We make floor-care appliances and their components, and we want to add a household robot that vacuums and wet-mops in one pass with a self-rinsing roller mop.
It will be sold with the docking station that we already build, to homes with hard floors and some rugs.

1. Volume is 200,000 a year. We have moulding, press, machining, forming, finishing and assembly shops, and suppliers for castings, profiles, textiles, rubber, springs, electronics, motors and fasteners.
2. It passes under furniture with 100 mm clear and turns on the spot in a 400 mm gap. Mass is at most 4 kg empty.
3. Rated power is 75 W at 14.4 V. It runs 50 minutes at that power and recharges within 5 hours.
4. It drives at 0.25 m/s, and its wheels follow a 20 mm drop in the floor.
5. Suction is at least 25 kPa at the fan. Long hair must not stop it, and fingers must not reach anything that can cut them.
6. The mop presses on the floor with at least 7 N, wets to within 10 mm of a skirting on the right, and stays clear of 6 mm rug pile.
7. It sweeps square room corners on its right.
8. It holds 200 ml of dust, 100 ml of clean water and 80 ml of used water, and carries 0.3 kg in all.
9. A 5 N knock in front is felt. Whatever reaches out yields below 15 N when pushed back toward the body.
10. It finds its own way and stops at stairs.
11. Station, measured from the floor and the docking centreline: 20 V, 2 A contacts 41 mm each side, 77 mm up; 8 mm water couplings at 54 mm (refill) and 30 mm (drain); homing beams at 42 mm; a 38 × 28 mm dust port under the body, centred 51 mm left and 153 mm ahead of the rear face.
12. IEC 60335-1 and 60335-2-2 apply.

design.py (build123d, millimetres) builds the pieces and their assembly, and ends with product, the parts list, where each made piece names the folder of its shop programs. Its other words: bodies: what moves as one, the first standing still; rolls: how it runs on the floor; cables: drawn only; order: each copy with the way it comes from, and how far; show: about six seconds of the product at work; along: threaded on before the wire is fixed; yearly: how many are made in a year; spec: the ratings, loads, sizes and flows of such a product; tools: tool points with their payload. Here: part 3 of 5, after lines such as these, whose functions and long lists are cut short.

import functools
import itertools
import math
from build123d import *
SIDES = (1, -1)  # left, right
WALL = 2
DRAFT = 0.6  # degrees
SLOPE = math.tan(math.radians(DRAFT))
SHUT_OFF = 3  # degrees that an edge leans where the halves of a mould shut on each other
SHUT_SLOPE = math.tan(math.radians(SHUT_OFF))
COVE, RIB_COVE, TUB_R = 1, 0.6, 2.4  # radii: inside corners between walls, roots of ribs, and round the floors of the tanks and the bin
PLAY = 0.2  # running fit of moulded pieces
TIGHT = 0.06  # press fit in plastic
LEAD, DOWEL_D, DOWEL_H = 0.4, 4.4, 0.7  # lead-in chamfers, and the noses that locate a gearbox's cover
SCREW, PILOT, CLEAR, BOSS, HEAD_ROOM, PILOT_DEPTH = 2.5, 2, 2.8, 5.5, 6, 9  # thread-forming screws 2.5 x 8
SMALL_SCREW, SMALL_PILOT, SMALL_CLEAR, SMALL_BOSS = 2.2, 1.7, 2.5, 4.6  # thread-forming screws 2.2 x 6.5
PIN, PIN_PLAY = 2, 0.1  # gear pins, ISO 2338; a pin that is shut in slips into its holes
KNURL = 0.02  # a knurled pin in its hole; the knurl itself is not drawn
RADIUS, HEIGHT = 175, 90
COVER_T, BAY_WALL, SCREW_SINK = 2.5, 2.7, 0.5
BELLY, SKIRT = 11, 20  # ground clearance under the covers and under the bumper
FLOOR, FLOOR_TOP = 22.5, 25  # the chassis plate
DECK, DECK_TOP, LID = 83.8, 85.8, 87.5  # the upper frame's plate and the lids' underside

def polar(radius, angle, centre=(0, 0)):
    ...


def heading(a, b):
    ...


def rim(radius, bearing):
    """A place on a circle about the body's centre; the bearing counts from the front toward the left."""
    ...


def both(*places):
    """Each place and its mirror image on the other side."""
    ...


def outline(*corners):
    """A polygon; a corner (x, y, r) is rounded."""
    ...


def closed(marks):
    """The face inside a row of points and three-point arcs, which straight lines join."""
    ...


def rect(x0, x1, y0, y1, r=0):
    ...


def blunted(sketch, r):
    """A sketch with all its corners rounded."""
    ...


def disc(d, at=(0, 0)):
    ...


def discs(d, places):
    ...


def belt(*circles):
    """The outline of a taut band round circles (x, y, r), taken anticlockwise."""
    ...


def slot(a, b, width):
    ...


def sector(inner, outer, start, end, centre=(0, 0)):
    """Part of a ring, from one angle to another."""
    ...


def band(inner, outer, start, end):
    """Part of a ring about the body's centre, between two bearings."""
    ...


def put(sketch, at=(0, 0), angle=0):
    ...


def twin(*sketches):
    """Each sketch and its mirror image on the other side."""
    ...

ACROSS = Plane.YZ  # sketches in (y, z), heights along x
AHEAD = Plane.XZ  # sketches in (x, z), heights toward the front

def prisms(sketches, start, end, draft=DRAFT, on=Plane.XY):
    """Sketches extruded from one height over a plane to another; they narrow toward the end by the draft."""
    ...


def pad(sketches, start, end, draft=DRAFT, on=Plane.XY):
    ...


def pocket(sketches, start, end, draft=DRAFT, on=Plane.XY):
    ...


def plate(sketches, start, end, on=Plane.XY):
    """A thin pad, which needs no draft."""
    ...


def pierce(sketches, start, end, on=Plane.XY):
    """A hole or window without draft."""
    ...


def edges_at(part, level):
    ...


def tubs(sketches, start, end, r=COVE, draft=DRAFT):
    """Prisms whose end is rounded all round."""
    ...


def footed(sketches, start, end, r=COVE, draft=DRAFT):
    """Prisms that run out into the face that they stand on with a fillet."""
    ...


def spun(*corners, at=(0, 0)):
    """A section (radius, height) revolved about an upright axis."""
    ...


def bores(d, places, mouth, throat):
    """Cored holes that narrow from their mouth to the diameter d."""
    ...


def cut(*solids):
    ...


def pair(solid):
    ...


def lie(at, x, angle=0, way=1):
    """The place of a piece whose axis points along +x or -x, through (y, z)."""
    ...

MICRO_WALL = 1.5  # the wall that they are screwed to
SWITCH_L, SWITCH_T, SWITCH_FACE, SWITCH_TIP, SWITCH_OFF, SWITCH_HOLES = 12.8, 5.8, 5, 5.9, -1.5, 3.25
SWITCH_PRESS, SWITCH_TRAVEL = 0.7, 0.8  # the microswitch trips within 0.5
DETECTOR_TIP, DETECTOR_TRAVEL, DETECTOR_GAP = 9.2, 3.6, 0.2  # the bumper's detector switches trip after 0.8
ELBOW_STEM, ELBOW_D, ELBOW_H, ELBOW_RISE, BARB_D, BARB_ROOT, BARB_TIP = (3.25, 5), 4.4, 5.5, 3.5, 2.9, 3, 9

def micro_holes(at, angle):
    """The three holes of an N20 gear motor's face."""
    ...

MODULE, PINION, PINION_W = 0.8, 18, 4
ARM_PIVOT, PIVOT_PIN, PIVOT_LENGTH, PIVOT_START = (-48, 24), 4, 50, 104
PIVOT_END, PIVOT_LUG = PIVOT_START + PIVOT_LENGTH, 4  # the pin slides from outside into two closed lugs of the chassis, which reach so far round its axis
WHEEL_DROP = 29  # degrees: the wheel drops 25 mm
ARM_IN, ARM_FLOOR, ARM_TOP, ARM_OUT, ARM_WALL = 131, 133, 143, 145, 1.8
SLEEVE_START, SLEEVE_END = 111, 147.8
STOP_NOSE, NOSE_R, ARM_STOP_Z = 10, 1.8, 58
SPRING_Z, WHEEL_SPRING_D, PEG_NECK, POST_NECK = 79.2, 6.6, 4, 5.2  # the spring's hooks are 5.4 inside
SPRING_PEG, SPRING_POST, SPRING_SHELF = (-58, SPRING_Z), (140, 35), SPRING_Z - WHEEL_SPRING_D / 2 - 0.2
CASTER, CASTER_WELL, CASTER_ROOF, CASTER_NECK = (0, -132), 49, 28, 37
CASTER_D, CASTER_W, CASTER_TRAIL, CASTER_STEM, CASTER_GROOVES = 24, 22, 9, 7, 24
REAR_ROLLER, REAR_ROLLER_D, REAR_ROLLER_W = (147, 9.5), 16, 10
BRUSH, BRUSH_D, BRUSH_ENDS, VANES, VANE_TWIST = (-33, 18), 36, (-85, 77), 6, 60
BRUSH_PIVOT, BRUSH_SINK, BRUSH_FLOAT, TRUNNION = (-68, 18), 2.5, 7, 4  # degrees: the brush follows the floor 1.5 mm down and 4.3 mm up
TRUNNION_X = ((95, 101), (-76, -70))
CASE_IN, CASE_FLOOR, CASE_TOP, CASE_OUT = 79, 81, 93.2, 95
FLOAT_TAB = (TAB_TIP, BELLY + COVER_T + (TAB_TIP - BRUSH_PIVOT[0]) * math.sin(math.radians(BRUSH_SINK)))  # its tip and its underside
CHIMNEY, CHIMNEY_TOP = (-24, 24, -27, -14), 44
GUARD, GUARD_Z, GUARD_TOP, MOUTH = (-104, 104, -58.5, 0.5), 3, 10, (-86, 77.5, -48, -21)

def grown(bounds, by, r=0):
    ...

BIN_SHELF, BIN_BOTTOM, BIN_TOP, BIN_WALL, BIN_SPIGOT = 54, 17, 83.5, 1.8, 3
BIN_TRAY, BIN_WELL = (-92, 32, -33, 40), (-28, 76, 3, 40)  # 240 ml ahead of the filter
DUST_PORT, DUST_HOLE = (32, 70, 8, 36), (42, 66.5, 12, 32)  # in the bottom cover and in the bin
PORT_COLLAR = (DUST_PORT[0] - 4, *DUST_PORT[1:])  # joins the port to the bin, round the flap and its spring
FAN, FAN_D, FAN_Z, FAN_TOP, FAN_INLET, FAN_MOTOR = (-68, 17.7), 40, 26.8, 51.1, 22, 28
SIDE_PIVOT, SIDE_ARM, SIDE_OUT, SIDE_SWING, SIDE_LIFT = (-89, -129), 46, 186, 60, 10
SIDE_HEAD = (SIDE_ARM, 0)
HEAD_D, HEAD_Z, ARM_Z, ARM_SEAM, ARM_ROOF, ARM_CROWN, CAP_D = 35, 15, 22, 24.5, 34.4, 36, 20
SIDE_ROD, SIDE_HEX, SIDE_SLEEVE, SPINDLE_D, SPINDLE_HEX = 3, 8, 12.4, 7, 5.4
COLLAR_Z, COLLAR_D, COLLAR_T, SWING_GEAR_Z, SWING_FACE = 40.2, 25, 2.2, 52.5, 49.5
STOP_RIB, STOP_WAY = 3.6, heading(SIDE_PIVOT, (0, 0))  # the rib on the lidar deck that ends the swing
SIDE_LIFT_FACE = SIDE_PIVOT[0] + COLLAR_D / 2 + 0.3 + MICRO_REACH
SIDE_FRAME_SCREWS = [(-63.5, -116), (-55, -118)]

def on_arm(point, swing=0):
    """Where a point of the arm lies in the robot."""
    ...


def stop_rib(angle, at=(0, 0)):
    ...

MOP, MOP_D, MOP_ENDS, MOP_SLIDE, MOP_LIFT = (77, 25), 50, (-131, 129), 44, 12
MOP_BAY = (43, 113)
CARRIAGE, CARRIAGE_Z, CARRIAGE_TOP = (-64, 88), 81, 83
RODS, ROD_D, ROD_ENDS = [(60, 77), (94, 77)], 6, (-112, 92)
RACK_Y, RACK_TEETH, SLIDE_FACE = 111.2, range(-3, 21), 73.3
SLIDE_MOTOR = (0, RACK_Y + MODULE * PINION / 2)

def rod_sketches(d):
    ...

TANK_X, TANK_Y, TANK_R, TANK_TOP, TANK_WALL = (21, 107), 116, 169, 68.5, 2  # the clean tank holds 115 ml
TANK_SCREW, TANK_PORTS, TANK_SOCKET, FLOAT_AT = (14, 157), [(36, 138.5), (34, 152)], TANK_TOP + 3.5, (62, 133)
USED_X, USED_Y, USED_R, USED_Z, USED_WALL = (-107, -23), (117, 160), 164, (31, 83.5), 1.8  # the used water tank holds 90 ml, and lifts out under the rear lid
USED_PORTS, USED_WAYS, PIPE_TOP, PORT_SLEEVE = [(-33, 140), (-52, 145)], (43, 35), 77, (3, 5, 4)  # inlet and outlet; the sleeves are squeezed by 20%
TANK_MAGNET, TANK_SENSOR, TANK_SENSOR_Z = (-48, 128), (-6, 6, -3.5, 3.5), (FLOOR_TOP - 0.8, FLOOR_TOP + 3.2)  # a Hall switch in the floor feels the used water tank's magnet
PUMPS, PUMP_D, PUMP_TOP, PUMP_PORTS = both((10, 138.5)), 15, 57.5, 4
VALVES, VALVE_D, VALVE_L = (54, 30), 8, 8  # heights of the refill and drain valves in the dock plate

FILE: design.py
def make_valve():
    with BuildPart() as valve:
        socket = (ELBOW_STEM[0] - TIGHT) / 2
        add(spun((1, -2.5), (socket, -2.5), (socket, -VALVE_L), (VALVE_D / 2, -VALVE_L), (VALVE_D / 2, 0), (5.5, 0), (5.5, 0.8), (2.5, 0.8), (1, -2)))
    return valve.part


# ---------------------------------------------------------------- bumper
BUMPER_WALL, BUMPER_STROKE, BUMPER_END = 2.3, 3, 2.5
BUMPER_IN = RADIUS - BUMPER_WALL
SLOT_Z, SLOT_R, SLOT_BEARINGS, SLOT_END, POST_X, POST_T = (63.6, 80.3), 157, (55.5, 58.3), (114.5, -107), 60, 3.2
WINDOW, WINDOW_Y, PANE_T = (-30, 30, 32, 61.4), -169.8, 1.2
RECESS, RECESS_BACK = (32, 60, 32.5, 61), (51, -156.5)
PANEL = ((26.8, 61.8), (23.5, 28.5), 1.1)  # bearing and height of its upper and lower corners; its depth
NOTCH = ((-57.9, -29.2), (-56.7, -30.8), 37.4)  # bearings at its foot and at its top; its height
TRIM = (4.4, 0.6)  # height and depth of the band along the lower edge
EYE_BEARING, EYE_W, EYE_Z, EYE_FRAME = -76.2, 32, (28, 68), (-9, 9, 34, 63)
STRIP_Z, STRIP_R, STRIP_LUG = (20.2, 22.2), (165.8, 172.5), 26.65
STRIP_SCREWS = [rim(169.6, bearing) for bearing in (-13, 28, 56, 82, -62, -82)]
BUMPER_PEGS, PEG_D, PEG_SWAY = [(30, -155), (157, -28), (-157, -28)], 5, 1.2  # it swivels about the front peg, so that a knock on a flank drives that side back
BUMPER_YAW = math.degrees(BUMPER_STROKE / 2 / (BUMPER_PEGS[0][0] - BUMPER_PEGS[2][0]))
BUMPER_SPRING, BUMPER_SPRING_Y, BUMPER_SPRING_D = (40, 54), (-157, -140), 6
PUSHER, PUSHER_Y = (55, 54), -146
DECK_BOSS, DECK_BOSS_D = (-71.5, -142), 18


def swept(section, start, end):
    """A section (radius, height) turned about the body's centre from one bearing to another."""
    return revolve(outline(*section).moved(AHEAD.location), Axis.Z, end - start, mode=Mode.PRIVATE).rotate(Axis.Z, start - 90)


def outside_of(a, b, c):
    """What lies outside the plane through three points (radius, bearing, height)."""
    p, q, r = (Vector(*rim(*point[:2]), point[2]) for point in (a, b, c))
    normal = (q - p).cross(r - p).normalized()
    return Solid.make_box(600, 600, 200, Plane((-300, -300, 0))).moved(Plane(p, z_dir=normal if normal.dot(p) > 0 else -normal).location)


def slot_section(more=0, inner=SLOT_R - 1):
    (low, high), lean = SLOT_Z, 0.025 * (RADIUS - inner)
    return [(inner, low + lean - more), (RADIUS + 1, low - more), (RADIUS + 1, high + more), (inner, high - lean + more)]


def slot_plan(more=0):
    corner = rim(RADIUS - 1.8, SLOT_BEARINGS[0])
    slope = (corner[1] - SLOT_END[1]) / (corner[0] - SLOT_END[0])
    ends = [(x, SLOT_END[1] + more + slope * (x - SLOT_END[0])) for x in (60, RADIUS)]
    return prisms(outline(*ends, (RADIUS, -200), (-RADIUS, -200), *[(-x, y) for x, y in ends[::-1]]), 0, HEIGHT, 0)[0]


def recess_plan(more=0):
    x0, x1 = RECESS[:2]
    return outline((x0 - 4 - 1.8 * more, -RADIUS - 1), (x1 + 0.4 + more, -RADIUS - 1), (x1 + more, RECESS_BACK[1] + more), (RECESS_BACK[0] - more / 3, RECESS_BACK[1] + more))


def recess_solid(more=0):
    return prisms(recess_plan(more), 0, HEIGHT, 0)[0] & prisms(rect(0, 70, RECESS[2] - 0.3 - more, RECESS[3] + 0.3 + more), RADIUS + 2, 140, 1, AHEAD)[0]


def slot_posts():
    """The two posts in the slot, and the room behind them that the core fills, which widens toward the back."""
    back, section = math.sqrt((RADIUS - 2.4) ** 2 - POST_X ** 2) - POST_T, twin(rect(POST_X - 0.7, POST_X + 0.7, 50, HEIGHT))
    between = prisms(rect(-RADIUS, RADIUS, SLOT_Z[0] + 0.1, SLOT_Z[1] - 0.1), back, 140, -DRAFT, AHEAD)[0]
    return [*prisms(section, back, back + POST_T, 0, AHEAD), *[room & between for room in prisms(section, back, 140, -SHUT_OFF, AHEAD)]]


def boss_bay():
    """The room in the slot's floor for the boss of the lidar deck; it widens and rises toward the back."""
    (x, y), low = DECK_BOSS, SLOT_Z[0]
    plan = outline(*[(x + a, y + b, r) for a, b, r in ((-9.5, -12.6, 9), (9.5, -12.6, 9), (11, 14, 0), (-11, 14, 0))])
    return prisms(plan, low - 4, HEIGHT, 0)[0] & prisms(outline((y - 13, 0), (y + 15, 0), (y + 15, low + 3), (y - 13, low + 1)), -RADIUS, 0, 0, ACROSS)[0]


def notch_outline(more=0):
    foot, top, high = NOTCH
    xs = [rim(RADIUS, bearing + way * math.degrees(more / RADIUS))[0] for pair in (foot, top) for bearing, way in zip(pair, (-1, 1))]
    return outline((xs[0] - 0.6, SKIRT - 3), (xs[1] + 0.6, SKIRT - 3), (xs[3], high + 0.6 + more, 3 + more / 2), (xs[2], high + 0.6 + more, 3 + more / 2))


@functools.cache
def bumper_hollows():
    """The slot, window, recesses and notch, which are open toward the front."""
    slot, recess = (swept(slot_section(), -62, 62) & slot_plan()).solid(), recess_solid().solid()
    ends = [edge for edge in slot.edges() if abs(edge.center().X) > SLOT_END[0] and edge.length > 2 * WALL + SLOT_Z[1] - SLOT_Z[0]]
    return [slot.fillet(COVE, ends).cut(*slot_posts()), *pair(recess.fillet(COVE, recess.edges())),
            *prisms(rect(*WINDOW, 3), RADIUS + 1, -WINDOW_Y, 2, AHEAD), *prisms(grown(WINDOW, -2, 2), -WINDOW_Y, -WINDOW_Y - 1.4, 0, AHEAD),
            prisms(notch_outline(), 160, 80, 0.7, AHEAD)[0] - prisms(disc(2 * BUMPER_IN - 1), 0, HEIGHT, 0)[0]]


def eye_plane():
    return Plane((0, 0, 0), x_dir=(*polar(1, EYE_BEARING), 0), z_dir=(*rim(1, EYE_BEARING), 0))


def eye_opening():
    return prisms(rect(-EYE_W / 2 - 1, EYE_W / 2 + 1, EYE_Z[0] - 1, EYE_Z[1] + 1, 10), RADIUS + 0.8, BUMPER_IN - 0.9, 45, eye_plane())[0]

def make_bumper():
    (low, high), (top, bottom, depth), ridge = SLOT_Z, PANEL, RADIUS - 1.5
    section = [(BUMPER_IN, SKIRT + 0.2), (ridge, SKIRT), (RADIUS - TRIM[1] + 0.1, SKIRT + TRIM[0]), (RADIUS, SKIRT + TRIM[0] + 0.1), (RADIUS, HEIGHT - 1.6), (ridge, HEIGHT), (BUMPER_IN, HEIGHT - 0.2)]
    inside = prisms(disc(2 * RADIUS - 2.6), 0, HEIGHT, 0)[0]
    with BuildPart() as bumper:
        add(swept(section, -90 - math.degrees(BUMPER_END / RADIUS), 90 + math.degrees(BUMPER_END / RADIUS)))
        add(swept(slot_section(WALL, SLOT_R), -62, 62) & slot_plan(WALL) & inside)  # the slot's shelves
        fillet([edge for edge in bumper.edges().filter_by(GeomType.CIRCLE) if abs(edge.radius - BUMPER_IN) < 0.01 and SKIRT + 1 < edge.center().Z < HEIGHT - 1], COVE)
        add(swept([(BUMPER_IN - 0.9, bottom[1] + 1), (BUMPER_IN + 0.5, bottom[1]), (BUMPER_IN + 0.5, low - 1), (BUMPER_IN - 0.9, low - 1)], -bottom[0], bottom[0]))
        panel = [(RADIUS + 0.3, bottom[1] - 1), (RADIUS - depth, bottom[1] + 2), (RADIUS - depth, low + 0.5), (RADIUS + 0.3, low + 0.5)]
        ends = swept([(RADIUS - 3, SKIRT), (RADIUS + 3, SKIRT), (RADIUS + 3, HEIGHT), (RADIUS - 3, HEIGHT)], 18, 32) - outside_of((RADIUS, *top), (RADIUS, *bottom), (RADIUS - depth, top[0] - 1.5, top[1]))
        cut(swept(panel, -30, 30).cut(*pair(ends)))  # the sunk panel round the window
        lugs = [prisms(rect(x - 2.4, x + 2.4, STRIP_Z[1], STRIP_LUG), math.sqrt(RADIUS ** 2 - (abs(x) - 2.4) ** 2), -y - 2.4, DRAFT, AHEAD)[0] for x, y in STRIP_SCREWS]
        lugs = [lug - prisms(disc(2 * CHASSIS_R + 1), 0, HEIGHT, 0)[0] for lug in lugs]
        inner = [*pair(recess_solid(1.8)), *prisms(grown(WINDOW, 1.6, 4), RADIUS, -WINDOW_Y - 1.4, 1, AHEAD), *lugs]
        add([solid & inside for solid in inner])
        pad(discs(3.6, both(PUSHER)), -RECESS_BACK[1] - 1, -PUSHER_Y, on=AHEAD)
        pad(discs(BUMPER_SPRING_D + 1.6, both(BUMPER_SPRING)), 169, -BUMPER_SPRING_Y[0], on=AHEAD)
        pad(discs(BUMPER_SPRING_D - 1.6, both(BUMPER_SPRING)), -BUMPER_SPRING_Y[0], -BUMPER_SPRING_Y[0] - 3, on=AHEAD)
        for hollow in bumper_hollows():
            cut(hollow)
        cut(*slot_posts()[2:])
        cut(prisms(notch_outline(TRIM[0]), 165, 75, 0.7, AHEAD)[0] - prisms(disc(2 * (RADIUS - TRIM[1])), 0, HEIGHT, 0)[0])  # the trim runs on round the notch
        bevel = [(RADIUS + 1, low - 2.8), (RADIUS - 1.8, low + 0.2), (RADIUS - 1.8, high - 0.2), (RADIUS + 1, high + 3)]
        end = prisms(outline(rim(RADIUS - 1.8, SLOT_BEARINGS[0]), rim(RADIUS - 0.5, SLOT_BEARINGS[1]), rim(RADIUS + 2, SLOT_BEARINGS[1]), rim(RADIUS + 2, 64), rim(RADIUS - 5, 64), rim(RADIUS - 5, 52)), 0, HEIGHT + 5, 0)[0]
        cut(swept(bevel, -60, 60).cut(*pair(end)))
        cut(eye_opening())
        cut(boss_bay())
        pierce(discs(SMALL_PILOT, STRIP_SCREWS), STRIP_Z[1] - 0.5, STRIP_LUG)
        pocket(discs(2.4, both(BUMPER_SPRING)), -BUMPER_SPRING_Y[0] - 3, 162, on=AHEAD)
    return bumper.part


def peg_window(x, y):
    r, half = PEG_D / 2, (PEG_D + PLAY) / 2 + PEG_SWAY * ((x, y) != BUMPER_PEGS[0])
    return rect(x - half, x + half, y - BUMPER_STROKE - r, y + r, r - 0.3)


def bumper_strip(start, end, pegs, screws):
    """Screwed under the bumper; its slotted tabs ride on the chassis' pegs, between the floor and the bottom cover."""
    with BuildPart() as strip:
        plan = band(*STRIP_R, start, end)
        for x, y in pegs:
            reach = rim(STRIP_R[0] + 3, heading((0, 0), (x, y)) + 90)
            plan += belt((x, y - 1.5, 7), (*reach, 3.2)) & disc(2 * STRIP_R[1] - 1)
        plate(plan, *STRIP_Z)
        pierce([*[peg_window(*at) for at in pegs], *discs(SMALL_CLEAR, screws)], *STRIP_Z)
    return strip.part


def make_bumper_strip():
    return bumper_strip(NOTCH[0][1] + 1, 85, BUMPER_PEGS[:2], STRIP_SCREWS[:4])


def make_short_strip():
    return bumper_strip(-85, NOTCH[0][0] - 2.6, BUMPER_PEGS[2:], STRIP_SCREWS[4:])


def make_front_window():
    with BuildPart() as pane:
        plate(grown(WINDOW, -0.45, 2.6), 0, PANE_T)
    return pane.part


def make_side_window():
    """Drawn with its radius along z."""
    with BuildPart() as pane:
        plate(sector(BUMPER_IN - 1.3, BUMPER_IN - 0.03, 80, 100), -EYE_Z[1] - 2, -EYE_Z[0] + 2, AHEAD)
        add(prisms(rect(-EYE_W / 2 - 0.5, EYE_W / 2 + 0.5, EYE_Z[0] + 1.6, EYE_Z[1] + 1, 6), RADIUS - 15, RADIUS, 0), mode=Mode.INTERSECT)
        frame = prisms(grown(EYE_FRAME, 0.8, 4.8) - grown(EYE_FRAME, 0, 4), RADIUS - 15, RADIUS, 0)[0]
        cut(frame - prisms(disc(2 * BUMPER_IN - 0.6), -HEIGHT, 0, 0, AHEAD)[0])  # groove round the sensor's field of view
    return pane.part


# ---------------------------------------------------------------- sensors and the deck that carries the lidar
LIDAR, LIDAR_D, LIDAR_BODY, LIDAR_TOP, LIDAR_SCREWS = (0, -133), 30, 36, 79, both((25, -125))
SENSOR_DECK, SENSOR_DECK_TOP, SENSOR_DECK_R, SENSOR_DECK_BACK = 62, 64, SLOT_R - BUMPER_STROKE - 0.1, -110  # its edge backs the bumper up
DECK_POSTS = [(-34, -115.5), (34, -115.5), (92, -115.5)]
CAMERA_Y, CAMERA_SCREWS, OPTICS_Z, OPTICS_PITCH, LAMP_Z = (-163.6, -154.8), both((22, -146)), 43, 10, 53.5
BUMPER_SWITCH_Y = PUSHER_Y + DETECTOR_GAP + DETECTOR_TIP
BUMPER_SWITCHES = [(side * PUSHER[0] + SWITCH_OFF, BUMPER_SWITCH_Y) for side in SIDES]
BACKSTOP_T, BACKSTOP_Z = 3.1, SWING_FACE - 1  # a finger of the deck backs the side frame's wall, and keeps the swing gears in mesh
CLIFFS, CLIFF_L, CLIFF_W, CLIFF_Z = [(51, -148, 19), (-51, -148, -19), (160.3, 0, 90), (-160.3, 0, 90)], 19, 9, 17.5
CLIFF_SEAT = FLOOR_TOP + 2.5
CARPET, CARPET_D, CARPET_SEAT = (-40, -129), 15, 26
EDGE_SCREW, EDGE_Z = (-152.5, -22), (33, 60)
SPEAKER, SPEAKER_D, SPEAKER_T = (164, 26, 66), 28, 5
BATTERY, BATTERY_Z = (-58.5, 75.5, -99, -62), (BELLY + COVER_T, BELLY + COVER_T + 37)
BATTERY_ROOF, BATTERY_PAD, BATTERY_PADS = BATTERY_Z[1] + 2, (32, 18, 3), (-40, 57)  # the pads are squeezed by a third
BATTERY_PLUG, BATTERY_PLUG_Z = (74, 96, -112.5, -101.5), (16.2, FLOOR - 0.1)  # under the floor, in reach when the bottom cover is off
ANTENNA = (-102, -68, 74, 81)


def rod_boss():
    """Holds the top of the side arm's rod."""
    return disc(7, SIDE_PIVOT) + stop_rib(STOP_WAY, SIDE_PIVOT)


def backstop_plan(reach):
    y = BUMPER_SWITCHES[1][1]
    return rect(SIDE_LIFT_FACE, SIDE_LIFT_FACE + reach, y - 1.6, y + 1.6)


def make_lidar_deck():
    switch_top, rod_top = PUSHER[1] + SWITCH_T / 2, SWING_GEAR_Z + PINION_W + PLAY
    plan = disc(2 * SENSOR_DECK_R) & rect(-106, 106, -RADIUS, SENSOR_DECK_BACK)
    with BuildPart() as deck:
        plate(plan + disc(DECK_BOSS_D, DECK_BOSS), SENSOR_DECK, SENSOR_DECK_TOP)
        add(footed(rect(-105, 105, SENSOR_DECK_BACK - 2.2, SENSOR_DECK_BACK - 0.1), SENSOR_DECK_TOP, DECK, RIB_COVE)[0] & prisms(plan, SENSOR_DECK, DECK, 0)[0])  # back wall
        pad(disc(DECK_BOSS_D - 1, DECK_BOSS), SENSOR_DECK_TOP, SENSOR_DECK_TOP + 2.4, 10)
        pocket(disc(DECK_BOSS_D - 5, DECK_BOSS), SENSOR_DECK, SENSOR_DECK_TOP + 0.6, 10)
        pierce(disc(4, DECK_BOSS), SENSOR_DECK_TOP, SENSOR_DECK_TOP + 3)
        pad(rod_boss(), SENSOR_DECK - 0.8, rod_top)
        plate(rod_boss() & disc(2 * SENSOR_DECK_R), SENSOR_DECK - 0.8, SENSOR_DECK)
        bores(SIDE_ROD + PIN_PLAY / 2, [SIDE_PIVOT], rod_top, SENSOR_DECK - 1.9)
        pad(discs(BOSS, LIDAR_SCREWS), SENSOR_DECK, SENSOR_DECK - 6)
        pocket(discs(PILOT + 0.08, LIDAR_SCREWS), SENSOR_DECK_TOP, SENSOR_DECK - 5)
        pad([rect(x - 4.5, x + 4.5, BUMPER_SPRING_Y[1] - 0.1, BUMPER_SPRING_Y[1] + 2.2) + rect(x - 0.8, x + 0.8, BUMPER_SPRING_Y[1], BUMPER_SPRING_Y[1] + 5.5) for x, _ in both(BUMPER_SPRING)],
            SENSOR_DECK, BUMPER_SPRING[1] - 4.5)  # seats of the bumper springs
        pad([rect(x - 5.5, x + 5.5, y - 1.6, y + 1.6) for x, y in BUMPER_SWITCHES], SENSOR_DECK, switch_top)
        pad(backstop_plan(2 * BACKSTOP_T), SENSOR_DECK, switch_top)
        pad(backstop_plan(BACKSTOP_T), SENSOR_DECK, BACKSTOP_Z)
        chamfer(edges_at(deck.part, BACKSTOP_Z).sort_by(Axis.X)[0], 2 * LEAD)
        pad([disc(1.95, (x + a, y)) for x, y in BUMPER_SWITCHES for a in (SWITCH_HOLES, -SWITCH_HOLES)], switch_top, switch_top - 5)
        pierce([disc(LIDAR_BODY + PLAY, LIDAR) & disc(2 * SENSOR_DECK_R - 3), *discs(CLEAR, DECK_POSTS + CAMERA_SCREWS)], SENSOR_DECK, SENSOR_DECK_TOP)
    return deck.part


def make_lidar():
    x, y = LIDAR
    with BuildPart() as base:
        plate(disc(LIDAR_BODY, LIDAR), 46, SENSOR_DECK_TOP)
        plate(disc(LIDAR_BODY + 4.4, LIDAR) + [slot((x, y), at, 8) for at in LIDAR_SCREWS], SENSOR_DECK_TOP, SENSOR_DECK_TOP + WALL)
        plate(rect(x - 6, x + 6, y + 12, y + 16), 46, 43)  # socket
        pierce([disc(10.1, LIDAR), *discs(CLEAR, LIDAR_SCREWS)], SENSOR_DECK_TOP + WALL, 56)
    return base.part


def make_lidar_rotor():
    low = SENSOR_DECK_TOP + WALL + 0.2
    with BuildPart() as rotor:
        add(spun((0, 56.1), (5, 56.1), (5, low), (LIDAR_D / 2, low), (LIDAR_D / 2, LIDAR_TOP, 1), (0, LIDAR_TOP)))
        pierce(discs(6, both((4.2, 72.5))), LIDAR_D / 2, 10, AHEAD)  # laser and detector
    return rotor.part


def make_camera():
    with BuildPart() as camera:
        plate(grown(WINDOW, -2.3, 2), -CAMERA_Y[0], -CAMERA_Y[1], AHEAD)
        plate([rect(x - 3.5, x + 3.5, CAMERA_Y[1] - 1, y + 3.5) for x, y in CAMERA_SCREWS], 53, 59)
        plate(discs(6, CAMERA_SCREWS), 59, SENSOR_DECK)
        pierce(discs(PILOT, CAMERA_SCREWS), SENSOR_DECK, 54.5)
    return camera.part


def make_camera_optics():
    places = [(OPTICS_PITCH * k, OPTICS_Z) for k in (-1, 0, 1)]
    with BuildPart() as optics:
        plate(slot(places[0], places[2], 11), -CAMERA_Y[0], 1.2 - CAMERA_Y[0], AHEAD)
        plate([disc(8, at) - disc(6.4, at) for at in places] + discs(3, places), 1.2 - CAMERA_Y[0], 2 - CAMERA_Y[0], AHEAD)
    return optics.part


def make_camera_lamp():
    with BuildPart() as lamp:
        plate(rect(-4.3, 4.3, LAMP_Z - 4, LAMP_Z + 4, 1), -CAMERA_Y[0], 1.5 - CAMERA_Y[0], AHEAD)
    return lamp.part


def cliff_plan(more=0):
    return slot((CLIFF_W / 2 - CLIFF_L / 2, 0), (CLIFF_L / 2 - CLIFF_W / 2, 0), CLIFF_W + 2 * more)


def cliff_plans(more):
    return [put(cliff_plan(more), at[:2], at[2]) for at in CLIFFS]


def clips(half, low):
    """The two spring arms of a sensor that is pushed down into the floor; their barbs catch under it."""
    for way in SIDES:
        pierce(rect(-3, 3, way * (half - 2), way * (half + 1)) - rect(-2.2, 2.2, way * (half - 1.1), way * (half + 2)), low, FLOOR_TOP + 2)
        plate(outline((way * (half - 1), FLOOR - 2), (way * (half - 0.3), FLOOR - 2), (way * (half + 0.5), FLOOR - 0.4), (way * (half + 0.5), FLOOR - 0.05), (way * (half - 1), FLOOR - 0.05)), -1.5, 1.5, ACROSS)


def make_cliff_sensor():
    with BuildPart() as sensor:
        plate(cliff_plan(), CLIFF_Z + 2.5, CLIFF_SEAT + 2)
        plate(rect(-CLIFF_L / 2 - 1.2, CLIFF_L / 2 + 1.2, -2, 2), CLIFF_SEAT, CLIFF_SEAT + 1.5)
        add([spun((0, CLIFF_Z), (2.6, CLIFF_Z, 2.2), (2.6, CLIFF_Z + 2.5), (0, CLIFF_Z + 2.5), at=at) for at in both((4, 0))])  # emitter and detector
        clips(CLIFF_W / 2, CLIFF_Z + 2.5)
    return sensor.part


def make_carpet_sensor():
    with BuildPart() as sensor:
        add(spun((0, 15), (CARPET_D / 2 - 1.5, 15), (CARPET_D / 2, 14), (CARPET_D / 2, FLOOR_TOP), (CARPET_D / 2 + 1.5, FLOOR_TOP), (CARPET_D / 2 + 1.5, FLOOR_TOP + 3), (0, FLOOR_TOP + 3)))
        clips(CARPET_D / 2, FLOOR - 2)
    return sensor.part


def make_edge_sensor():
    with BuildPart() as sensor:
        plate(rect(-9, 9, EDGE_Z[0], EDGE_Z[1] + WALL, 2), 159, 167.5, eye_plane())
        plate(slot(EDGE_SCREW, rim(162, EYE_BEARING - 1), 7) - disc(CLEAR, EDGE_SCREW), EDGE_Z[1], EDGE_Z[1] + WALL)
        pierce([disc(7, (0, z)) for z in (41, 54)], 167.5, 166, eye_plane())
    return sensor.part


def make_speaker():
    with BuildPart() as speaker:
        add(spun((0, -SPEAKER_T), (6.75, -SPEAKER_T), (6.75, -3), (11, -3), (12, -2), (SPEAKER_D / 2, -2), (SPEAKER_D / 2, 0), (12, 0), (4, -1.6), (0, -1)))
    return speaker.part


def make_battery():
    """Eight 18650 cells, two deep, two high and two long, in their sleeve."""
    x0, x1, y0, y1 = BATTERY
    with BuildPart() as battery:
        plate(rect(y0, y1, *BATTERY_Z, 9.2), x0, x1, ACROSS)
        plate(rect(y0 + 12, y1 - 12, BATTERY_Z[1] - 1, BATTERY_Z[1] + 1), x0 + 38, x1 - 38, ACROSS)  # protection board
    return battery.part


def make_battery_pad():
    length, width, thick = BATTERY_PAD
    with BuildPart() as foam:
        plate(rect(-length / 2, length / 2, -width / 2, width / 2, 1), 0, thick)
    return foam.part


def make_battery_plug():
    x0, x1, y0, y1 = BATTERY_PLUG
    with BuildPart() as halves:
        plate(rect(y0, y1, *BATTERY_PLUG_Z, 1), x0, x1, ACROSS)
        pierce(rect(x0 + 12, x0 + 12.6, y0, y1), BATTERY_PLUG_Z[0], BATTERY_PLUG_Z[0] + 0.5)  # where they part
    return halves.part


def make_antenna():
    x0, x1, z0, z1 = ANTENNA
    with BuildPart() as film:
        plate(rect(x0, x1, 0, z1 - z0, 1), 0, -0.3, AHEAD)
    return film.part


# ---------------------------------------------------------------- chassis
CHASSIS_R, CHASSIS_REAR_R, CHASSIS_WALL_TOP = 166.5, 171.5, 60
COVER_SCREWS = [(-47, -112), (48, -112), (127, -81), (147, 37), (-147, 37)]
REAR_SCREWS = both((30, 140), (92, 125))
FRAME_POSTS, POST_D = both((138, -68), (114, 118.4)), 8.4
BOARD_Z, BOARD_T, BOARD_SCREWS = 60.5, 1.6, [(-51, -96), (-51, -66), (12, -96), (72, -96), (72, -66)]
WHEEL_WELL, WHEEL_ROOF, WHEEL_EAVES = (106.5, 148, -63, 41), 73, 6.2  # the last: the y at which the roofed part begins
NOSE_ROOF = ARM_PIVOT[1] + STOP_NOSE * math.sin(math.radians(WHEEL_DROP)) + NOSE_R + 0.1
DROP_SWITCH, SWITCH_LEDGE = (122, -57.2), NOSE_ROOF + SWITCH_TIP - SWITCH_FACE - SWITCH_PRESS
TAB_ROOF = BRUSH_PIVOT[1] + (FLOAT_TAB[0] - BRUSH_PIVOT[0]) * math.sin(math.radians(BRUSH_FLOAT)) + (FLOAT_TAB[1] + WALL - BRUSH_PIVOT[1]) * math.cos(math.radians(BRUSH_FLOAT))
SIDE_BAY = ((-84, -172), (-68, -142), (-72, -134), (-72, -122), (-66.5, -106), (-66.5, -94), (-78, -86), (-110, -72), (-128, -73), (-160, -95), (-172, -172))
SIDE_WALL = ((-78, -85.5), (-110, -71.5), (-128, -72.5), (-142, -82.1), (-143.2, -80.4), (-128.7, -70.4), (-109.6, -69.4), (-77.2, -83.6))
HOSE_GATE, SLIDE_POCKET, SLIDE_LEAD = (-27, 30), (-7, 10.5), (8.4, 121)
HARNESS_GATES = [(92, 104, 110, 117), (92, 104, 39, 46), (76, 87, 39, 46)]
RIBS = [(-33, 113.7, -115.5, -115.5, 40), (34, 34, -156, -101, 34), (72, 72, -141, -101, 44), (-20, -20, -158, -101, 32), (78.5, 144.3, -76, -76, 52), (78.5, 131.2, -96, -96, 50),
        (-108, -61.5, -66, -66, 44), (-108, -108, -70, -46, 40), (80, 80, 13, 41, 62), (151, 166, 13, 13, 50), (-168, -151, 16, 16, 50), (-163, -151, -14, -14, 50)]  # from x to x, from y to y, top
BATTERY_LEAD, DOCK_SCREWS = (61, 69.5, -112, -104), [(14, 165.3), (-58, 155)]
BRACKET_Z, ROD_FOOT = (18.2, ARM_Z - 0.1), 19.9


def seat_of(at):
    """The height at which a cover screw's head bears."""
    r = math.hypot(*at)
    rows = REAR_PROFILE if at[1] > MOP_BAY[1] else FRONT_PROFILE
    return round(max(z0 + (z1 - z0) * (r - r0) / (r1 - r0) for (r0, z0), (r1, z1) in zip(rows, rows[1:])) + 2.8, 1)


def chassis_plan():
    rear = disc(2 * CHASSIS_REAR_R) & outline((-160, 6), (160, 6), (180, 26), (180, 180), (-180, 180), (-180, 26))
    return (disc(2 * CHASSIS_R, (0, BUMPER_STROKE)) & rect(-180, 180, -180, 30)) + rear


def tunnel_ends():
    """The cone on which the mop's tunnel ends."""
    return prisms(disc(2 * CHASSIS_REAR_R - 0.2), FLOOR - 0.5, DECK + 1, SHUT_OFF)[0]


def tunnel_gates():
    """The notches for the hoses and the harness."""
    return raised(DECK + 1, [(rect(*HOSE_GATE, MOP_BAY[1] - 3, MOP_BAY[1] + 4), SLIDE_FACE + MICRO_WALL), *[(rect(*gate), DECK - 15) for gate in HARNESS_GATES]], SHUT_OFF)


@functools.cache
def wheel_openings():
    """The part of each wheel's well that is open from above; it widens upward, toward the roofs behind and ahead of it."""
    x0, x1, y0, y1 = WHEEL_WELL
    pivot, low, top = ARM_PIVOT[0], FLOOR - 0.5, WHEEL_ROOF + WALL + 1
    plan = outline((SLEEVE_START - 0.3, y0), (x1, y0, COVE), (x1, y1), (x0, y1), (x0, pivot + 4.5), (SLEEVE_START - 0.3, pivot + 4.5))
    roofs = [*prisms(rect(0, RADIUS, WHEEL_EAVES, RADIUS), low, top, SHUT_OFF), *prisms(rect(0, ARM_IN - 0.2, -RADIUS, pivot - 4.1), low, top, SHUT_OFF)]
    return pair(prisms(plan, low, top, -DRAFT)[0].cut(*roofs))


@functools.cache
def chassis_bays():
    """The rooms that are open from below."""
    x0, x1, y0, y1 = WHEEL_WELL
    pivot, low, r = ARM_PIVOT[0], FLOOR - 0.5, COVE + 0.6
    mop = [*tubs(rect(-180, 180, *MOP_BAY), low, DECK - WALL), *prisms(rect(CARRIAGE[0] - MOP_SLIDE - 1, CARRIAGE[1] + 1, *MOP_BAY), low, DECK + 1),
           *prisms(rect(*SLIDE_POCKET, MOP_BAY[1] - 3, SLIDE_MOTOR[1] + 6, r), low, SLIDE_FACE)]
    roofed = [*tubs(rect(x0, ARM_IN + 0.7, 0, y1, r), low, WHEEL_ROOF), *tubs(outline((ARM_IN - 4, 0, r), (x1, 0, r), (x1, 26, r), (138, 26, r), (138, y1, r), (ARM_IN - 4, y1, r)), low, ARM_STOP_Z)]
    behind = prisms(rect(0, RADIUS, WHEEL_EAVES, RADIUS), low, DECK, SHUT_OFF)[0]
    wheel = [*[room & behind for room in roofed], prisms(rect(SLEEVE_START - 0.3, ARM_IN + 1, y0 + 1.5, pivot), low, NOSE_ROOF)[0] & prisms(rect(0, ARM_IN - 0.2, -RADIUS, pivot - 4.1), low, DECK, SHUT_OFF)[0],
             *prisms(rect(PIVOT_END - 0.5, RADIUS, pivot - PIVOT_PIN / 2 - 0.6, pivot + PIVOT_PIN / 2 + 0.6), FLOOR - 1, ARM_PIVOT[1] + PIVOT_PIN / 2 + 0.4, SHUT_OFF)]  # the pivot pin's way in
    return [*mop, *prisms(rect(CASE_IN - 1.2, CASE_OUT - 0.3, -9, FLOAT_TAB[0] + 2.2), low, TAB_ROOF, SHUT_OFF), *[room for left in wheel for room in pair(left)]]


def pivot_lug(start, end):
    return rect(start, end, ARM_PIVOT[0] - PIVOT_LUG, ARM_PIVOT[0] + PIVOT_LUG)


def pivot_bores(reach=PIVOT_END + 1):
    """The left and the right one; they widen outward by the draft in each lug."""
    r, start, lug = (PIVOT_PIN + PIN_PLAY / 2) / 2, PIVOT_START - PLAY, SLEEVE_START - PIVOT_START
    steps = ((0, start), (1, start + lug), (1, PIVOT_END - lug), (2, PIVOT_END), (2, reach))
    return pair(spun((0, start), *[(r + k * lug * SLOPE, x) for k, x in steps], (0, reach)).solid().moved(lie(ARM_PIVOT, 0)))


def chassis_walls():
    """Plan and height of each wall and bay that stands on the floor."""
    x0, x1, y0, y1 = WHEEL_WELL
    pivot = ARM_PIVOT[0]
    wheel = [(rect(x0 - BAY_WALL, ARM_IN + 3.2, -7.5, y1 + 1), WHEEL_ROOF + WALL), (rect(SLEEVE_START - 2.3, ARM_IN + 2, y0 - 0.5, pivot - 3), NOSE_ROOF + WALL),
             (outline((ARM_IN + 1, y0 - 2.1), (x1 + BAY_WALL, y0 - 2.1), (x1 + BAY_WALL, 28.1), (140.1, 28.1), (140.1, y1 + 1), (ARM_IN + 1, y1 + 1)), ARM_STOP_Z + WALL),
             (pivot_lug(PIVOT_START - 2, SLEEVE_START), ARM_PIVOT[1] + PIVOT_LUG), (pivot_lug(x1, PIVOT_END + 2), ARM_PIVOT[1] + PIVOT_LUG)]
    return [(rect(SLIDE_POCKET[0] - WALL, SLIDE_POCKET[1] + WALL, MOP_BAY[1], SLIDE_MOTOR[1] + 8), SLIDE_FACE + MICRO_WALL),
            (rect(CASE_IN - 3, CASE_OUT + 1.5, -6, FLOAT_TAB[0] + 4), TAB_ROOF + WALL), (rect(-x0 + 1, CASE_IN - 4, -7.5, -5.3), BIN_SHELF),
            (grown(BATTERY, 0.6 + BAY_WALL, 3), BATTERY_ROOF + COVER_T), (disc(CASTER_WELL + 4, CASTER), CASTER_ROOF + WALL), (outline(*SIDE_WALL), 50), (cliff_plans(1.3), CLIFF_SEAT),
            ([band(TANK_R + 0.2, CHASSIS_REAR_R - 0.4, *bearings) for bearings in ((141, 172), (-155, -141))], 62),
            ([rect(x - 1, x + 1, USED_Y[0] - 2, USED_Y[0] + 8) for x in (-98, -70, -36)], USED_Z[0]),
            *[(rect(x0 - 1, x1 + 1, y0 - 1, y1 + 1), top) for x0, x1, y0, y1, top in RIBS],
            *[(put(band(CHASSIS_R - 2.4, CHASSIS_R - 0.2, *bearings), (0, BUMPER_STROKE)), CHASSIS_WALL_TOP) for bearings in ((28, 65.8), (72, 78), (-65.8, -61))],
            *[(s, top) for sketch, top in wheel for s in twin(sketch)]]


def raised(start, rows, draft=DRAFT):
    """Solids from one level, each with its own plan and height."""
    return [solid for sketch, end in rows for solid in prisms(sketch, start, end, draft)]


def corner_fillets(a, b, end):
    """The upright fillets between two walls that meet on the chassis' floor, wherever there is room for them."""
    plan, own, fillets = (a + b).face(), [*a.vertices(), *b.vertices()], []
    for corner in plan.vertices():
        if all(corner.distance_to(v) > 0.01 for v in own) and all(edge.length > 2.4 * COVE for edge in plan.edges() if edge.distance_to(corner) < 0.01):
            arc = plan.fillet_2d(COVE, [corner]).edges().filter_by(GeomType.CIRCLE).filter_by(lambda edge: abs(edge.radius - COVE) < 0.001).sort_by_distance(corner)[0]
            centre, reach = arc.arc_center, 1.2 + (end - FLOOR_TOP) * SLOPE / COVE
            kite = outline(*[tuple(centre + (Vector(p) - centre) * reach)[:2] for p in (centre, arc @ 0, corner, arc @ 1)])
            fillets.append(prisms(kite, FLOOR_TOP, end, 0)[0] - prisms(disc(2 * COVE, tuple(centre)), FLOOR_TOP, end, -DRAFT)[0])
    return fillets


def stand_walls(rows):
    """Walls and posts on the chassis' floor, each with its own plan and height, with fillets at their feet and where they meet."""
    tunnel = rect(-180, 180, MOP_BAY[0] - BAY_WALL, MOP_BAY[1] + BAY_WALL)
    edge = prisms(chassis_plan(), FLOOR_TOP, FLOOR_TOP + 2 * COVE, 0)[0] + prisms(disc(2 * RADIUS), FLOOR_TOP + 2 * COVE, HEIGHT, 0)[0]
    walls = [(face if face.normal_at().Z > 0 else -face, end) for plans, end in rows for plan in (plans if isinstance(plans, list) else [plans]) for face in plan.faces()]
    add(footed(tunnel, FLOOR_TOP, DECK)[0] & tunnel_ends())
    add([footed(face, FLOOR_TOP, end)[0] & edge for face, end in walls])
    tall = [(face, end) for face, end in [(tunnel, DECK), *walls] if end > FLOOR_TOP + 8]
    add([solid for (a, high), (b, other) in itertools.combinations(tall, 2) if a.distance_to(b) < 0.01 for solid in corner_fillets(a, b, min(high, other))])


def post_plan(at):
    """A post; one that stands against a wall is squared off toward it."""
    r = POST_D / 2
    toward, reach = (0, MOP_BAY[0] - 1 - at[1]) if at in both(SPRING_POST) else (180 * (at[1] > 0) if at in FRAME_POSTS else -90 if at == EDGE_SCREW else None, r - 0.1)
    return disc(POST_D, at) if toward is None else put(closed([((-r, 0), (0, -r), (r, 0)), ((r, reach),), ((-r, reach),)]), at, toward)


def plug_socket():
    """The rib round the battery's plug; it is open for the leads, and under the hollow post beside it."""
    y0, y1 = BATTERY_PLUG[2:]
    return grown(BATTERY_PLUG, 1.7, 1) - grown(BATTERY_PLUG, 0.1) - rect(0, 180, y0 + 2, y1 - 2) - put(rect(-3, 3, -4, 4), DECK_POSTS[2])

def make_chassis():
    x0, x1 = WHEEL_WELL[:2]
    pivot, top, (sx, sy, sz), (by, bz) = ARM_PIVOT[0], FLOOR_TOP, SPEAKER, BRUSH_PIVOT
    posts = [(at, high) for places, high in ((FRAME_POSTS, DECK), (DECK_POSTS, SENSOR_DECK), ([TANK_SCREW], TANK_TOP), ([EDGE_SCREW], EDGE_Z[1])) for at in places]
    seats = [(at, seat_of(at)) for at in COVER_SCREWS + REAR_SCREWS]
    with BuildPart() as chassis:
        plate(chassis_plan(), FLOOR, top)
        stand_walls([*chassis_walls(), *[(post_plan(at), high) for at, high in posts], ([post_plan(at) for at in both(SPRING_POST)], SPRING_SHELF)])
        cut(*chassis_bays(), *wheel_openings(), *tubs([grown(BATTERY, 0.6, 1.4)], FLOOR, BATTERY_ROOF), *tubs(disc(CASTER_WELL, CASTER), FLOOR, CASTER_ROOF))
        pad([rect(x, x + 3, MOP_BAY[0] - 1, MOP_BAY[1] + 1) for x in (CARRIAGE[0] - MOP_SLIDE - 3, CARRIAGE[1])], DECK - 1, RODS[0][1] - 4.4)  # beams for the rods
        cut(*tunnel_gates(), *prisms([rect(-86, -74, -9, -4), rect(CHIMNEY[0] - 9, CHIMNEY[1] + 9, -9, -4)], BIN_SHELF, 42))
        pierce([outline(*SIDE_BAY), rect(-x0 - 1, x0 + 1, pivot + 4.5, -7.5), rect(BRUSH_ENDS[0] - 10, CASE_OUT + 4, BATTERY[3] + 0.6 + BAY_WALL, -20), rect(CASE_TOP - 1, CASE_OUT + 0.3, -72, -58),
                grown(BIN_WELL, -0.6, 5.2), disc(FAN_MOTOR + 2, FAN), disc(CARPET_D + PLAY, CARPET), rect(*BATTERY_LEAD, 2), *twin(rect(CHASSIS_R - 3.4, RADIUS, -29, -14))], FLOOR, top + 1.5 * COVE)
        pocket(cliff_plans(0.12), CLIFF_SEAT, FLOOR)
        pierce(put(grown(TANK_SENSOR, 0.1, 1.1), TANK_MAGNET), TANK_SENSOR_Z[0], top)
        # sockets of the fan, the pumps and the speaker
        add(footed(disc(FAN_D + 6.2, FAN) + rect(FAN[0] - 10, FAN[0] + 10, -6, FAN[1]) - disc(FAN_D + 2.9, FAN), top, FAN_Z + 6))
        add(footed(put(rect(-3, 3, -5.5, 5.5), (0, PUMPS[0][1])) + discs(PUMP_D + 5.2, PUMPS) - discs(PUMP_D + 2.3, PUMPS), top, top + 12))
        add(raised(top, [([put(disc(ELBOW_D + 3.6) - disc(ELBOW_D + 0.05) - rect(0, 5, -1.9, 1.9), at, way) for at, way in zip(USED_PORTS, USED_WAYS)], top + 5),
                         *[(rect(sx - 4.6, sx - 1.6, sy + a, sy + b), sz + 6) for a, b in ((-15, -11.7), (11.7, 16))],
                         *[(disc(BOSS, at), seat + 10) for at, seat in seats if seat + 10 > top]]))
        add([*prisms(discs(POST_NECK, both(SPRING_POST)), SPRING_SHELF, DECK), *footed(discs(BOSS + 0.2, BOARD_SCREWS), BATTERY_ROOF + COVER_T, BOARD_Z),
             *prisms([put(switch_plan(1.4), at) for at in both(DROP_SWITCH)], NOSE_ROOF + WALL, NOSE_ROOF + 4.5), *footed(disc(CASTER_STEM + 4.4, CASTER), CASTER_ROOF + WALL, CASTER_NECK)])
        add(prisms(rect(sx - 2.4, sx + 0.5, sy - 6, sy + 6), top, sz - SPEAKER_D / 2 + 1.2)[0] - prisms(disc(SPEAKER_D + 0.04, (sy, sz)), sx - 3, sx + 1, 0, ACROSS)[0])  # the speaker's saddle
        # what hangs under the floor
        add([footed(disc(BOSS + 0.2, at), FLOOR, seat + 1.5)[0] for at, seat in seats])
        add(raised(FLOOR, [(discs(BOSS, SIDE_FRAME_SCREWS), FLOOR - 5.5), (discs(PEG_D, BUMPER_PEGS), STRIP_Z[0]),
                           (discs(SMALL_BOSS, DOCK_SCREWS), FLOOR - 3.6), (plug_socket(), BATTERY_PLUG_Z[0] + 1.5),
                           (twin(pivot_lug(PIVOT_START - 2, SLEEVE_START - 0.6), pivot_lug(x1 + 0.3, PIVOT_END - 0.8)), ARM_PIVOT[1] - PIVOT_LUG),
                           *[(rect(a + c, b + d, by - 4.2, by + 4.2), bz - TRUNNION / 2) for (a, b), (c, d) in zip(TRUNNION_X, ((0.3, 2.2), (-2.2, -0.1)))]]))
        add([*prisms(rod_bracket(), *BRACKET_Z, 0), *prisms(rod_bracket() - outline(*SIDE_BAY), BRACKET_Z[1], FLOOR, 0)])
        # holes
        pilot = lambda at, mouth, deep: prisms(disc(PILOT + 0.08, at), mouth, mouth + deep)[0]
        cut(*[pilot(at, high, -PILOT_DEPTH) for at, high in posts], *[pilot(at, DECK, -PILOT_DEPTH) for at in both(SPRING_POST)], *[pilot(at, BOARD_Z, -7.2) for at in BOARD_SCREWS],
            *[pilot(at, seat + 1.5, 7.2) for at, seat in seats], *[pilot(at, top, -6.6) for at in SIDE_FRAME_SCREWS],
            *raised(FLOOR, [*[(disc(5.2, at), high - PILOT_DEPTH - 1.5) for at, high in posts], (discs(5.2, both(SPRING_POST)), DECK - PILOT_DEPTH - 1.5)]),
            *switch_pockets(NOSE_ROOF), *prisms(disc(CASTER_STEM + 0.3, CASTER), CASTER_NECK, CASTER_ROOF),
            *prisms([rect(a - 0.3, b + 0.3, by - TRUNNION / 2 - 0.1, by + TRUNNION / 2 + 0.1) for a, b in TRUNNION_X], bz - TRUNNION / 2, bz + TRUNNION / 2 + 0.05),
            *prisms(disc(SIDE_ROD + PIN_PLAY / 2, SIDE_PIVOT), BRACKET_Z[1], ROD_FOOT, 0), *prisms([*micro_holes(SLIDE_MOTOR, 0), disc(2.8, SLIDE_LEAD)], SLIDE_FACE, SLIDE_FACE + MICRO_WALL, 0),
            *rod_holes(), *pivot_bores(), *prisms(rod_keepers(0.3), DECK, DECK - WALL - 0.5, 0), *prisms(discs(SMALL_PILOT + 0.08, DOCK_SCREWS), top, FLOOR - 2.7))
        plate([put(rect(-7.5, 7.5, -4.8, -1.8), at) for at in both(DROP_SWITCH)], NOSE_ROOF - 1.2, SWITCH_LEDGE)  # ledges that set the drop switches' height
    return chassis.part


def rod_bracket(more=0):
    """Reaches into the side arm's bay, and holds the rod that the arm swings on."""
    return slot(SIDE_PIVOT, (-68, -126), 10 + 2 * more)


def rod_holes():
    return prisms(rod_sketches(ROD_D + PIN_PLAY), *ROD_ENDS, 0, ACROSS)


def rod_keepers(more=0):
    """Tabs of the upper frame, which reach through the bay's roof and shut the guide rods in."""
    return [grown((x, x + WALL, y - 3, y + 3), more) for x in (ROD_ENDS[0] - PLAY - WALL, ROD_ENDS[1] + PLAY) for y, _ in RODS]


def switch_pockets(floor):
    return prisms([put(switch_plan(0.1), at) for at in both(DROP_SWITCH)], NOSE_ROOF + 4.5, floor)


def switch_plan(more=0):
    return rect(-SWITCH_L / 2 - more, SWITCH_L / 2 + more, -SWITCH_T / 2 - more, SWITCH_T / 2 + more)


# ---------------------------------------------------------------- covers underneath
FRONT_PROFILE = ((0, BELLY), (128, BELLY), (150, 13.4), (165.5, 17.5))
REAR_PROFILE = ((0, BELLY), (153, BELLY), (165, 14), (172, 19))
SCOOP = ((0, 19.6), (23, 19.6), (34, 15.6), (52, BELLY - 0.5))  # the dish that the raised side brush turns in
WIPER, WIPER_WAY, WIPER_ROOT, WIPER_T = (82, -69), -27.6, 52, 2
WIPER_OUTLINE = ((0, 19), (0, 9), (4, 1.5), (69, 1.5), (69, 5), (60, 12), (WIPER_ROOT, 12), (WIPER_ROOT, 19))
EDGE_TABS, EDGE_TAB_R = ((14.5, 24), (-25, -15.5), (64.5, 79), (-79, -64.5)), 167.3  # bearings of the tabs that lap the bumper's strips
HATCH = ((-92, -99), (-66, -99), (-66, -69, 10), (-92, -69))  # the seam beside the side brush
GRILLE_Y, GRILLE_START, GRILLE_PITCH, GRILLE_SLOTS = (115.5, 123.5), 22, 5.8, 12


def dish(profile, rise, reach=0):
    """What lies above a cover's skin, or above a surface that much higher."""
    (r0, z0), (r1, z1) = profile[-2:]
    points = [(r, z + rise, 40 if 0 < k < len(profile) - 1 and profile is FRONT_PROFILE else 0) for k, (r, z) in enumerate(profile[:-1])]
    edge = [(r1, z1 + rise), (r1 + reach, z1 + rise)] if reach else [(r1, z1 + rise)]
    return spun(*points, *edge, (r1 + reach, 60), (0, 60))


def belly(rise, reach=0):
    scoop = spun(*[(r, z + rise, 12 if 0 < k < 3 else 0) for k, (r, z) in enumerate(SCOOP)], (SCOOP[-1][0], 0), (0, 0), at=on_arm(SIDE_HEAD, SIDE_SWING))
    return dish(FRONT_PROFILE, rise, reach) - scoop


def screw_wells(places):
    for at in places:
        seat = seat_of(at)
        pad(disc(HEAD_ROOM + 3, at), seat - 1.5, seat + 1.5)
        pocket(disc(HEAD_ROOM + 0.2, at), 5, seat)
        pierce(disc(CLEAR, at), seat, seat + 1.5)


def wiper_slot(more):
    return put(rect(-more, WIPER_ROOT + more, -WIPER_T / 2 - more, WIPER_T / 2 + more, max(more, 0)), WIPER, WIPER_WAY)


def make_bottom_cover():
    x0, x1, y0, y1 = WHEEL_WELL
    head, (py, pz), inside = on_arm(SIDE_HEAD, SIDE_SWING), ARM_PIVOT, belly(1)
    with BuildPart() as cover:
        add(belly(0))
        cut(belly(COVER_T, 1))
        ribs = prisms(twin(rect(PIVOT_START, PIVOT_START + 5, py - 1.5, py + 1.5), rect(x1 + 0.5, PIVOT_END + 1, py - 1.5, py + 1.5)), BELLY, pz - PIVOT_LUG)
        ribs += prisms(twin(rect(PIVOT_END + 0.2, PIVOT_END + 2, py - 1.5, py + 1.5)), BELLY, pz + 1)  # shut the pivot pins in
        ribs += prisms([rect(a + 1, b - 1, BRUSH_PIVOT[0] - 1.6, BRUSH_PIVOT[0] + 1.6) for a, b in TRUNNION_X], BELLY, BRUSH_PIVOT[1] - TRUNNION / 2)
        ribs += prisms(wiper_slot(1.8), BELLY, WIPER_OUTLINE[0][1])
        ribs += footed(rect(*BATTERY[:2], BATTERY[3] + 0.2, BATTERY[3] + 2.2), BELLY + COVER_T, FLOOR - 1, RIB_COVE)  # stiffens the edge under the battery
        add([rib & inside for rib in ribs])
        pad(grown(PORT_COLLAR, 1.5, 2.5) - grown(PORT_COLLAR, 0, 1), BELLY + COVER_T, BIN_BOTTOM - PLAY)
        edge, low = FRONT_PROFILE[-1]
        plate([band(edge - 0.3, EDGE_TAB_R, *bearings) for bearings in EDGE_TABS], low + 0.2, low + COVER_T - 0.2)
        add((prisms(wiper_slot(2.6), BELLY - 1, BELLY + 6, 0)[0] & belly(-0.8)) - inside)  # raised rim round the wiper
        seam = outline(*HATCH)
        cut(prisms(seam - offset(seam, -0.7, kind=Kind.INTERSECTION, mode=Mode.PRIVATE), BELLY - 1, FLOOR, 0)[0] - belly(0.4))
        screw_wells(COVER_SCREWS)
        opening = outline((x0 + 1.5, -43), (127, -43), (127, -55), (x1 - 1, -55), (x1 - 1, 24), (138, 24), (138, 41), (x0 + 1.5, 41))
        pierce([rect(-180, 180, MOP_BAY[0], 180), *twin(opening), grown(GUARD, 1, 13), disc(CASTER_WELL, CASTER), *cliff_plans(0.6)[:2], disc(CARPET_D + 0.6, CARPET), grown(DUST_PORT, 0, 1),
                *twin(rect(CLIFFS[2][0] - CLIFF_W / 2 - 0.6, 180, -CLIFF_L / 2 - 0.6, CLIFF_L / 2 + 0.6, CLIFF_W / 2)),
                *[slot((x, y), (x, y + BUMPER_STROKE), 5.4) for x, y in STRIP_SCREWS[:3]]], 0, FLOOR)
        pierce(belt((*head, 23), (*on_arm(SIDE_HEAD, 20), 19.5), (*on_arm(SIDE_HEAD), 19.5)) + belt((*on_arm((14, 2), SIDE_SWING), 7), (*head, 20), (*on_arm((22, 0)), 10)), 0, FLOOR + 5)
        pierce(rod_bracket(PLAY), BRACKET_Z[0] - PLAY, FLOOR)
        pocket(wiper_slot(-0.15), BELLY - 1.1, WIPER_OUTLINE[0][1])  # squeezes the rubber by 15%
        pocket(disc(CARPET_SEAT + 5, CARPET), BELLY - 1, BELLY + 1, 60)
        pierce([rect(-53, 53, -98, -62, 4), rect(-97, -86, 9, 34, 1), rect(-54, -40, 20, 22), rect(-54, -40, 23.5, 25.5), rect(-73, 27, 2.5, 7)], BELLY, BELLY + 0.4)  # label field and marks
    return cover.part


def make_rear_cover():
    y, z = REAR_ROLLER
    half = REAR_ROLLER_W / 2 + 0.3
    with BuildPart() as cover:
        add(dish(REAR_PROFILE, 0))
        cut(dish(REAR_PROFILE, COVER_T, 1))
        pierce(rect(-180, 180, -180, MOP_BAY[1]), 0, FLOOR)
        pierce([rect(-half - 3.6, half + 3.6, y - 9.6, y + 9.6, 1), rect(-12.5, 12.5, 130, 136.6, 0.5), rect(-86, 86, GRILLE_Y[1] + 1, GRILLE_Y[1] + 1.7)], BELLY, BELLY + 0.6)  # sunk frames, and the seam behind the grille
        pad(rect(-half - 3, half + 3, y - 4, y + 4, 1), BELLY + 0.6, z - 2.6)  # the slot parts it into two lugs
        screw_wells(REAR_SCREWS)
        pierce(twin(*[rect(x - 1.8, x + 1.8, *GRILLE_Y, 0.6) for x in (GRILLE_START + GRILLE_PITCH * k for k in range(GRILLE_SLOTS))]), BELLY, BELLY + 3)
        pierce([rect(-half, half, y - 9, y + 9, 1), disc(5, (-68, 144)), *[rect(x - 1, x + 1, 131, 136) for x in (-11, -7, 7, 11)], disc(44, (0, 188))], 0, FLOOR)
        pierce(disc(PIN - KNURL, REAR_ROLLER), -10, 10, ACROSS)
    return cover.part


def make_wiper():
    """The slanted rubber strip that leads dirt to the brush."""
    with BuildPart() as wiper:
        plate(outline(*[(*p, 0.6) for p in WIPER_OUTLINE]), 0, WIPER_T)
    return wiper.part


# ---------------------------------------------------------------- upper frame, lids and buttons
FRAME_END, FRAME_WALL, MOP_GATE = 94.6, 2.7, 66
TONGUE_END = -6  # the wall's ends reach in behind the bumper
VENT_Y, VENT_Z, VENT_PITCH, VENTS = (27, 46), 61, 3.3, 7
DISC, DISC_D, DISC_T, DISC_Z = (0, -129.5), 62, 0.8, 89.4
BUTTON_BOARD_D, BUTTON_BOARD_T, BUTTON_PITCH, BUTTON_SCREWS = 54, 0.8, 28, both((20, DISC[1]))
BUTTON_LEAD, BUTTON_Z, BUTTON_TRAVEL, BUTTON_TOE = (0, -106.5), 86.5, 0.2, (24.5, 29.5, -4, 4)
BUTTON_SLACK, BUTTON_DIP = 0.4, 1  # the disc lies on keys 2 high with their solder and has room to rise; its rim dips, which gives a key 0.55 for its 0.25 of travel
MAGNETS, MAGNET_D, MAGNET_T = both((120, -90), (120, 28), (70, 103)), 6, 2
LID_PEGS = both((125, 95), (10, 156))
CONTACT_X, CONTACT_Y, CONTACT_Z, CONTACT_W, CONTACT_H, CONTACT_T, CONTACT_LEG, CONTACT_SLANT = 41, 171.4, 77, 19, 8, 0.4, 8, 10
DOCK_PLATE, DOCK_R = 23, 175.8  # half its bearing; its radius
DOCK_T, DOCK_FOOT, RECEIVER = 2.5, 2, (-9, 9, 38.5, 45.5)


def mop_gate():
    y0, y1 = MOP_BAY
    return prisms(outline((y0 - 0.6, SKIRT - 1), (y1 + 1, SKIRT - 1), (y1 + 0.4, MOP_GATE, 22), (y0, MOP_GATE, 22)), -RADIUS - 2, -120, 0, ACROSS)[0]


def frame_room(cove=0):
    r, low, tongue = RADIUS - FRAME_WALL, SKIRT - 1, CHASSIS_R + 0.5
    left = [(tongue, -20), (tongue, 10), (tongue + 9, 20), (tongue + 9, RADIUS)]
    plan = blunted(outline(*left, *[(-x, y) for x, y in left[::-1]]) & disc(2 * r).rotate(Axis.Z, -90), 2 * COVE)
    return (tubs(plan, low, DECK, cove) if cove else prisms(plan, low, DECK))[0]


def frame_front(top):
    """The room ahead of the wall's ends, which lean back from the plate."""
    foot = TONGUE_END + DECK_TOP * SHUT_SLOPE
    return prisms(outline((-2 * RADIUS, 0), (foot, 0), (foot - top * SHUT_SLOPE, top), (-2 * RADIUS, top)), -2 * RADIUS, 2 * RADIUS, 0, ACROSS)[0]


def vent_cutters():
    """For the side cores: exhaust slots on the right, the speaker's grille on the left."""
    right = prisms([slot((VENT_Y[0] + 0.9, z), (VENT_Y[1] - 0.9, z), 1.9) for z in (VENT_Z + VENT_PITCH * k for k in range(VENTS))], -RADIUS - 1, -164, 0.8, ACROSS)
    left = prisms([disc(2, (y, z)) for y in range(22, 39, 4) for z in range(55, 83, 4)], RADIUS + 1, 167, 0.8, ACROSS)
    return right, left


def dock_gate():
    return prisms(band(RADIUS - 6, RADIUS + 5, 179.7 - DOCK_PLATE, 180.3 + DOCK_PLATE), SKIRT - 1, DECK)[0]


def dock_face(z):
    """The dock plate's radius at a height; it leans with the frame's wall."""
    return DOCK_R - (z - SKIRT) * SLOPE


def dock_room():
    """What lies ahead of the middle of the dock plate's wall."""
    return spun((0, 0), (dock_face(0) - DOCK_T / 2, 0), (dock_face(2 * HEIGHT) - DOCK_T / 2, 2 * HEIGHT), (0, 2 * HEIGHT))


def contact_seats():
    """The faces of the dock plate that the contacts are bonded on."""
    half, slant = CONTACT_W / 2 - 1.5, math.radians(CONTACT_SLANT)
    y, rise = CONTACT_Y - CONTACT_T / math.cos(slant) - 0.03, half * math.tan(slant)
    return twin(outline((CONTACT_X - half, y + rise), (CONTACT_X + half, y - rise), (CONTACT_X + half, y - rise - WALL), (CONTACT_X - half, y + rise - WALL)))
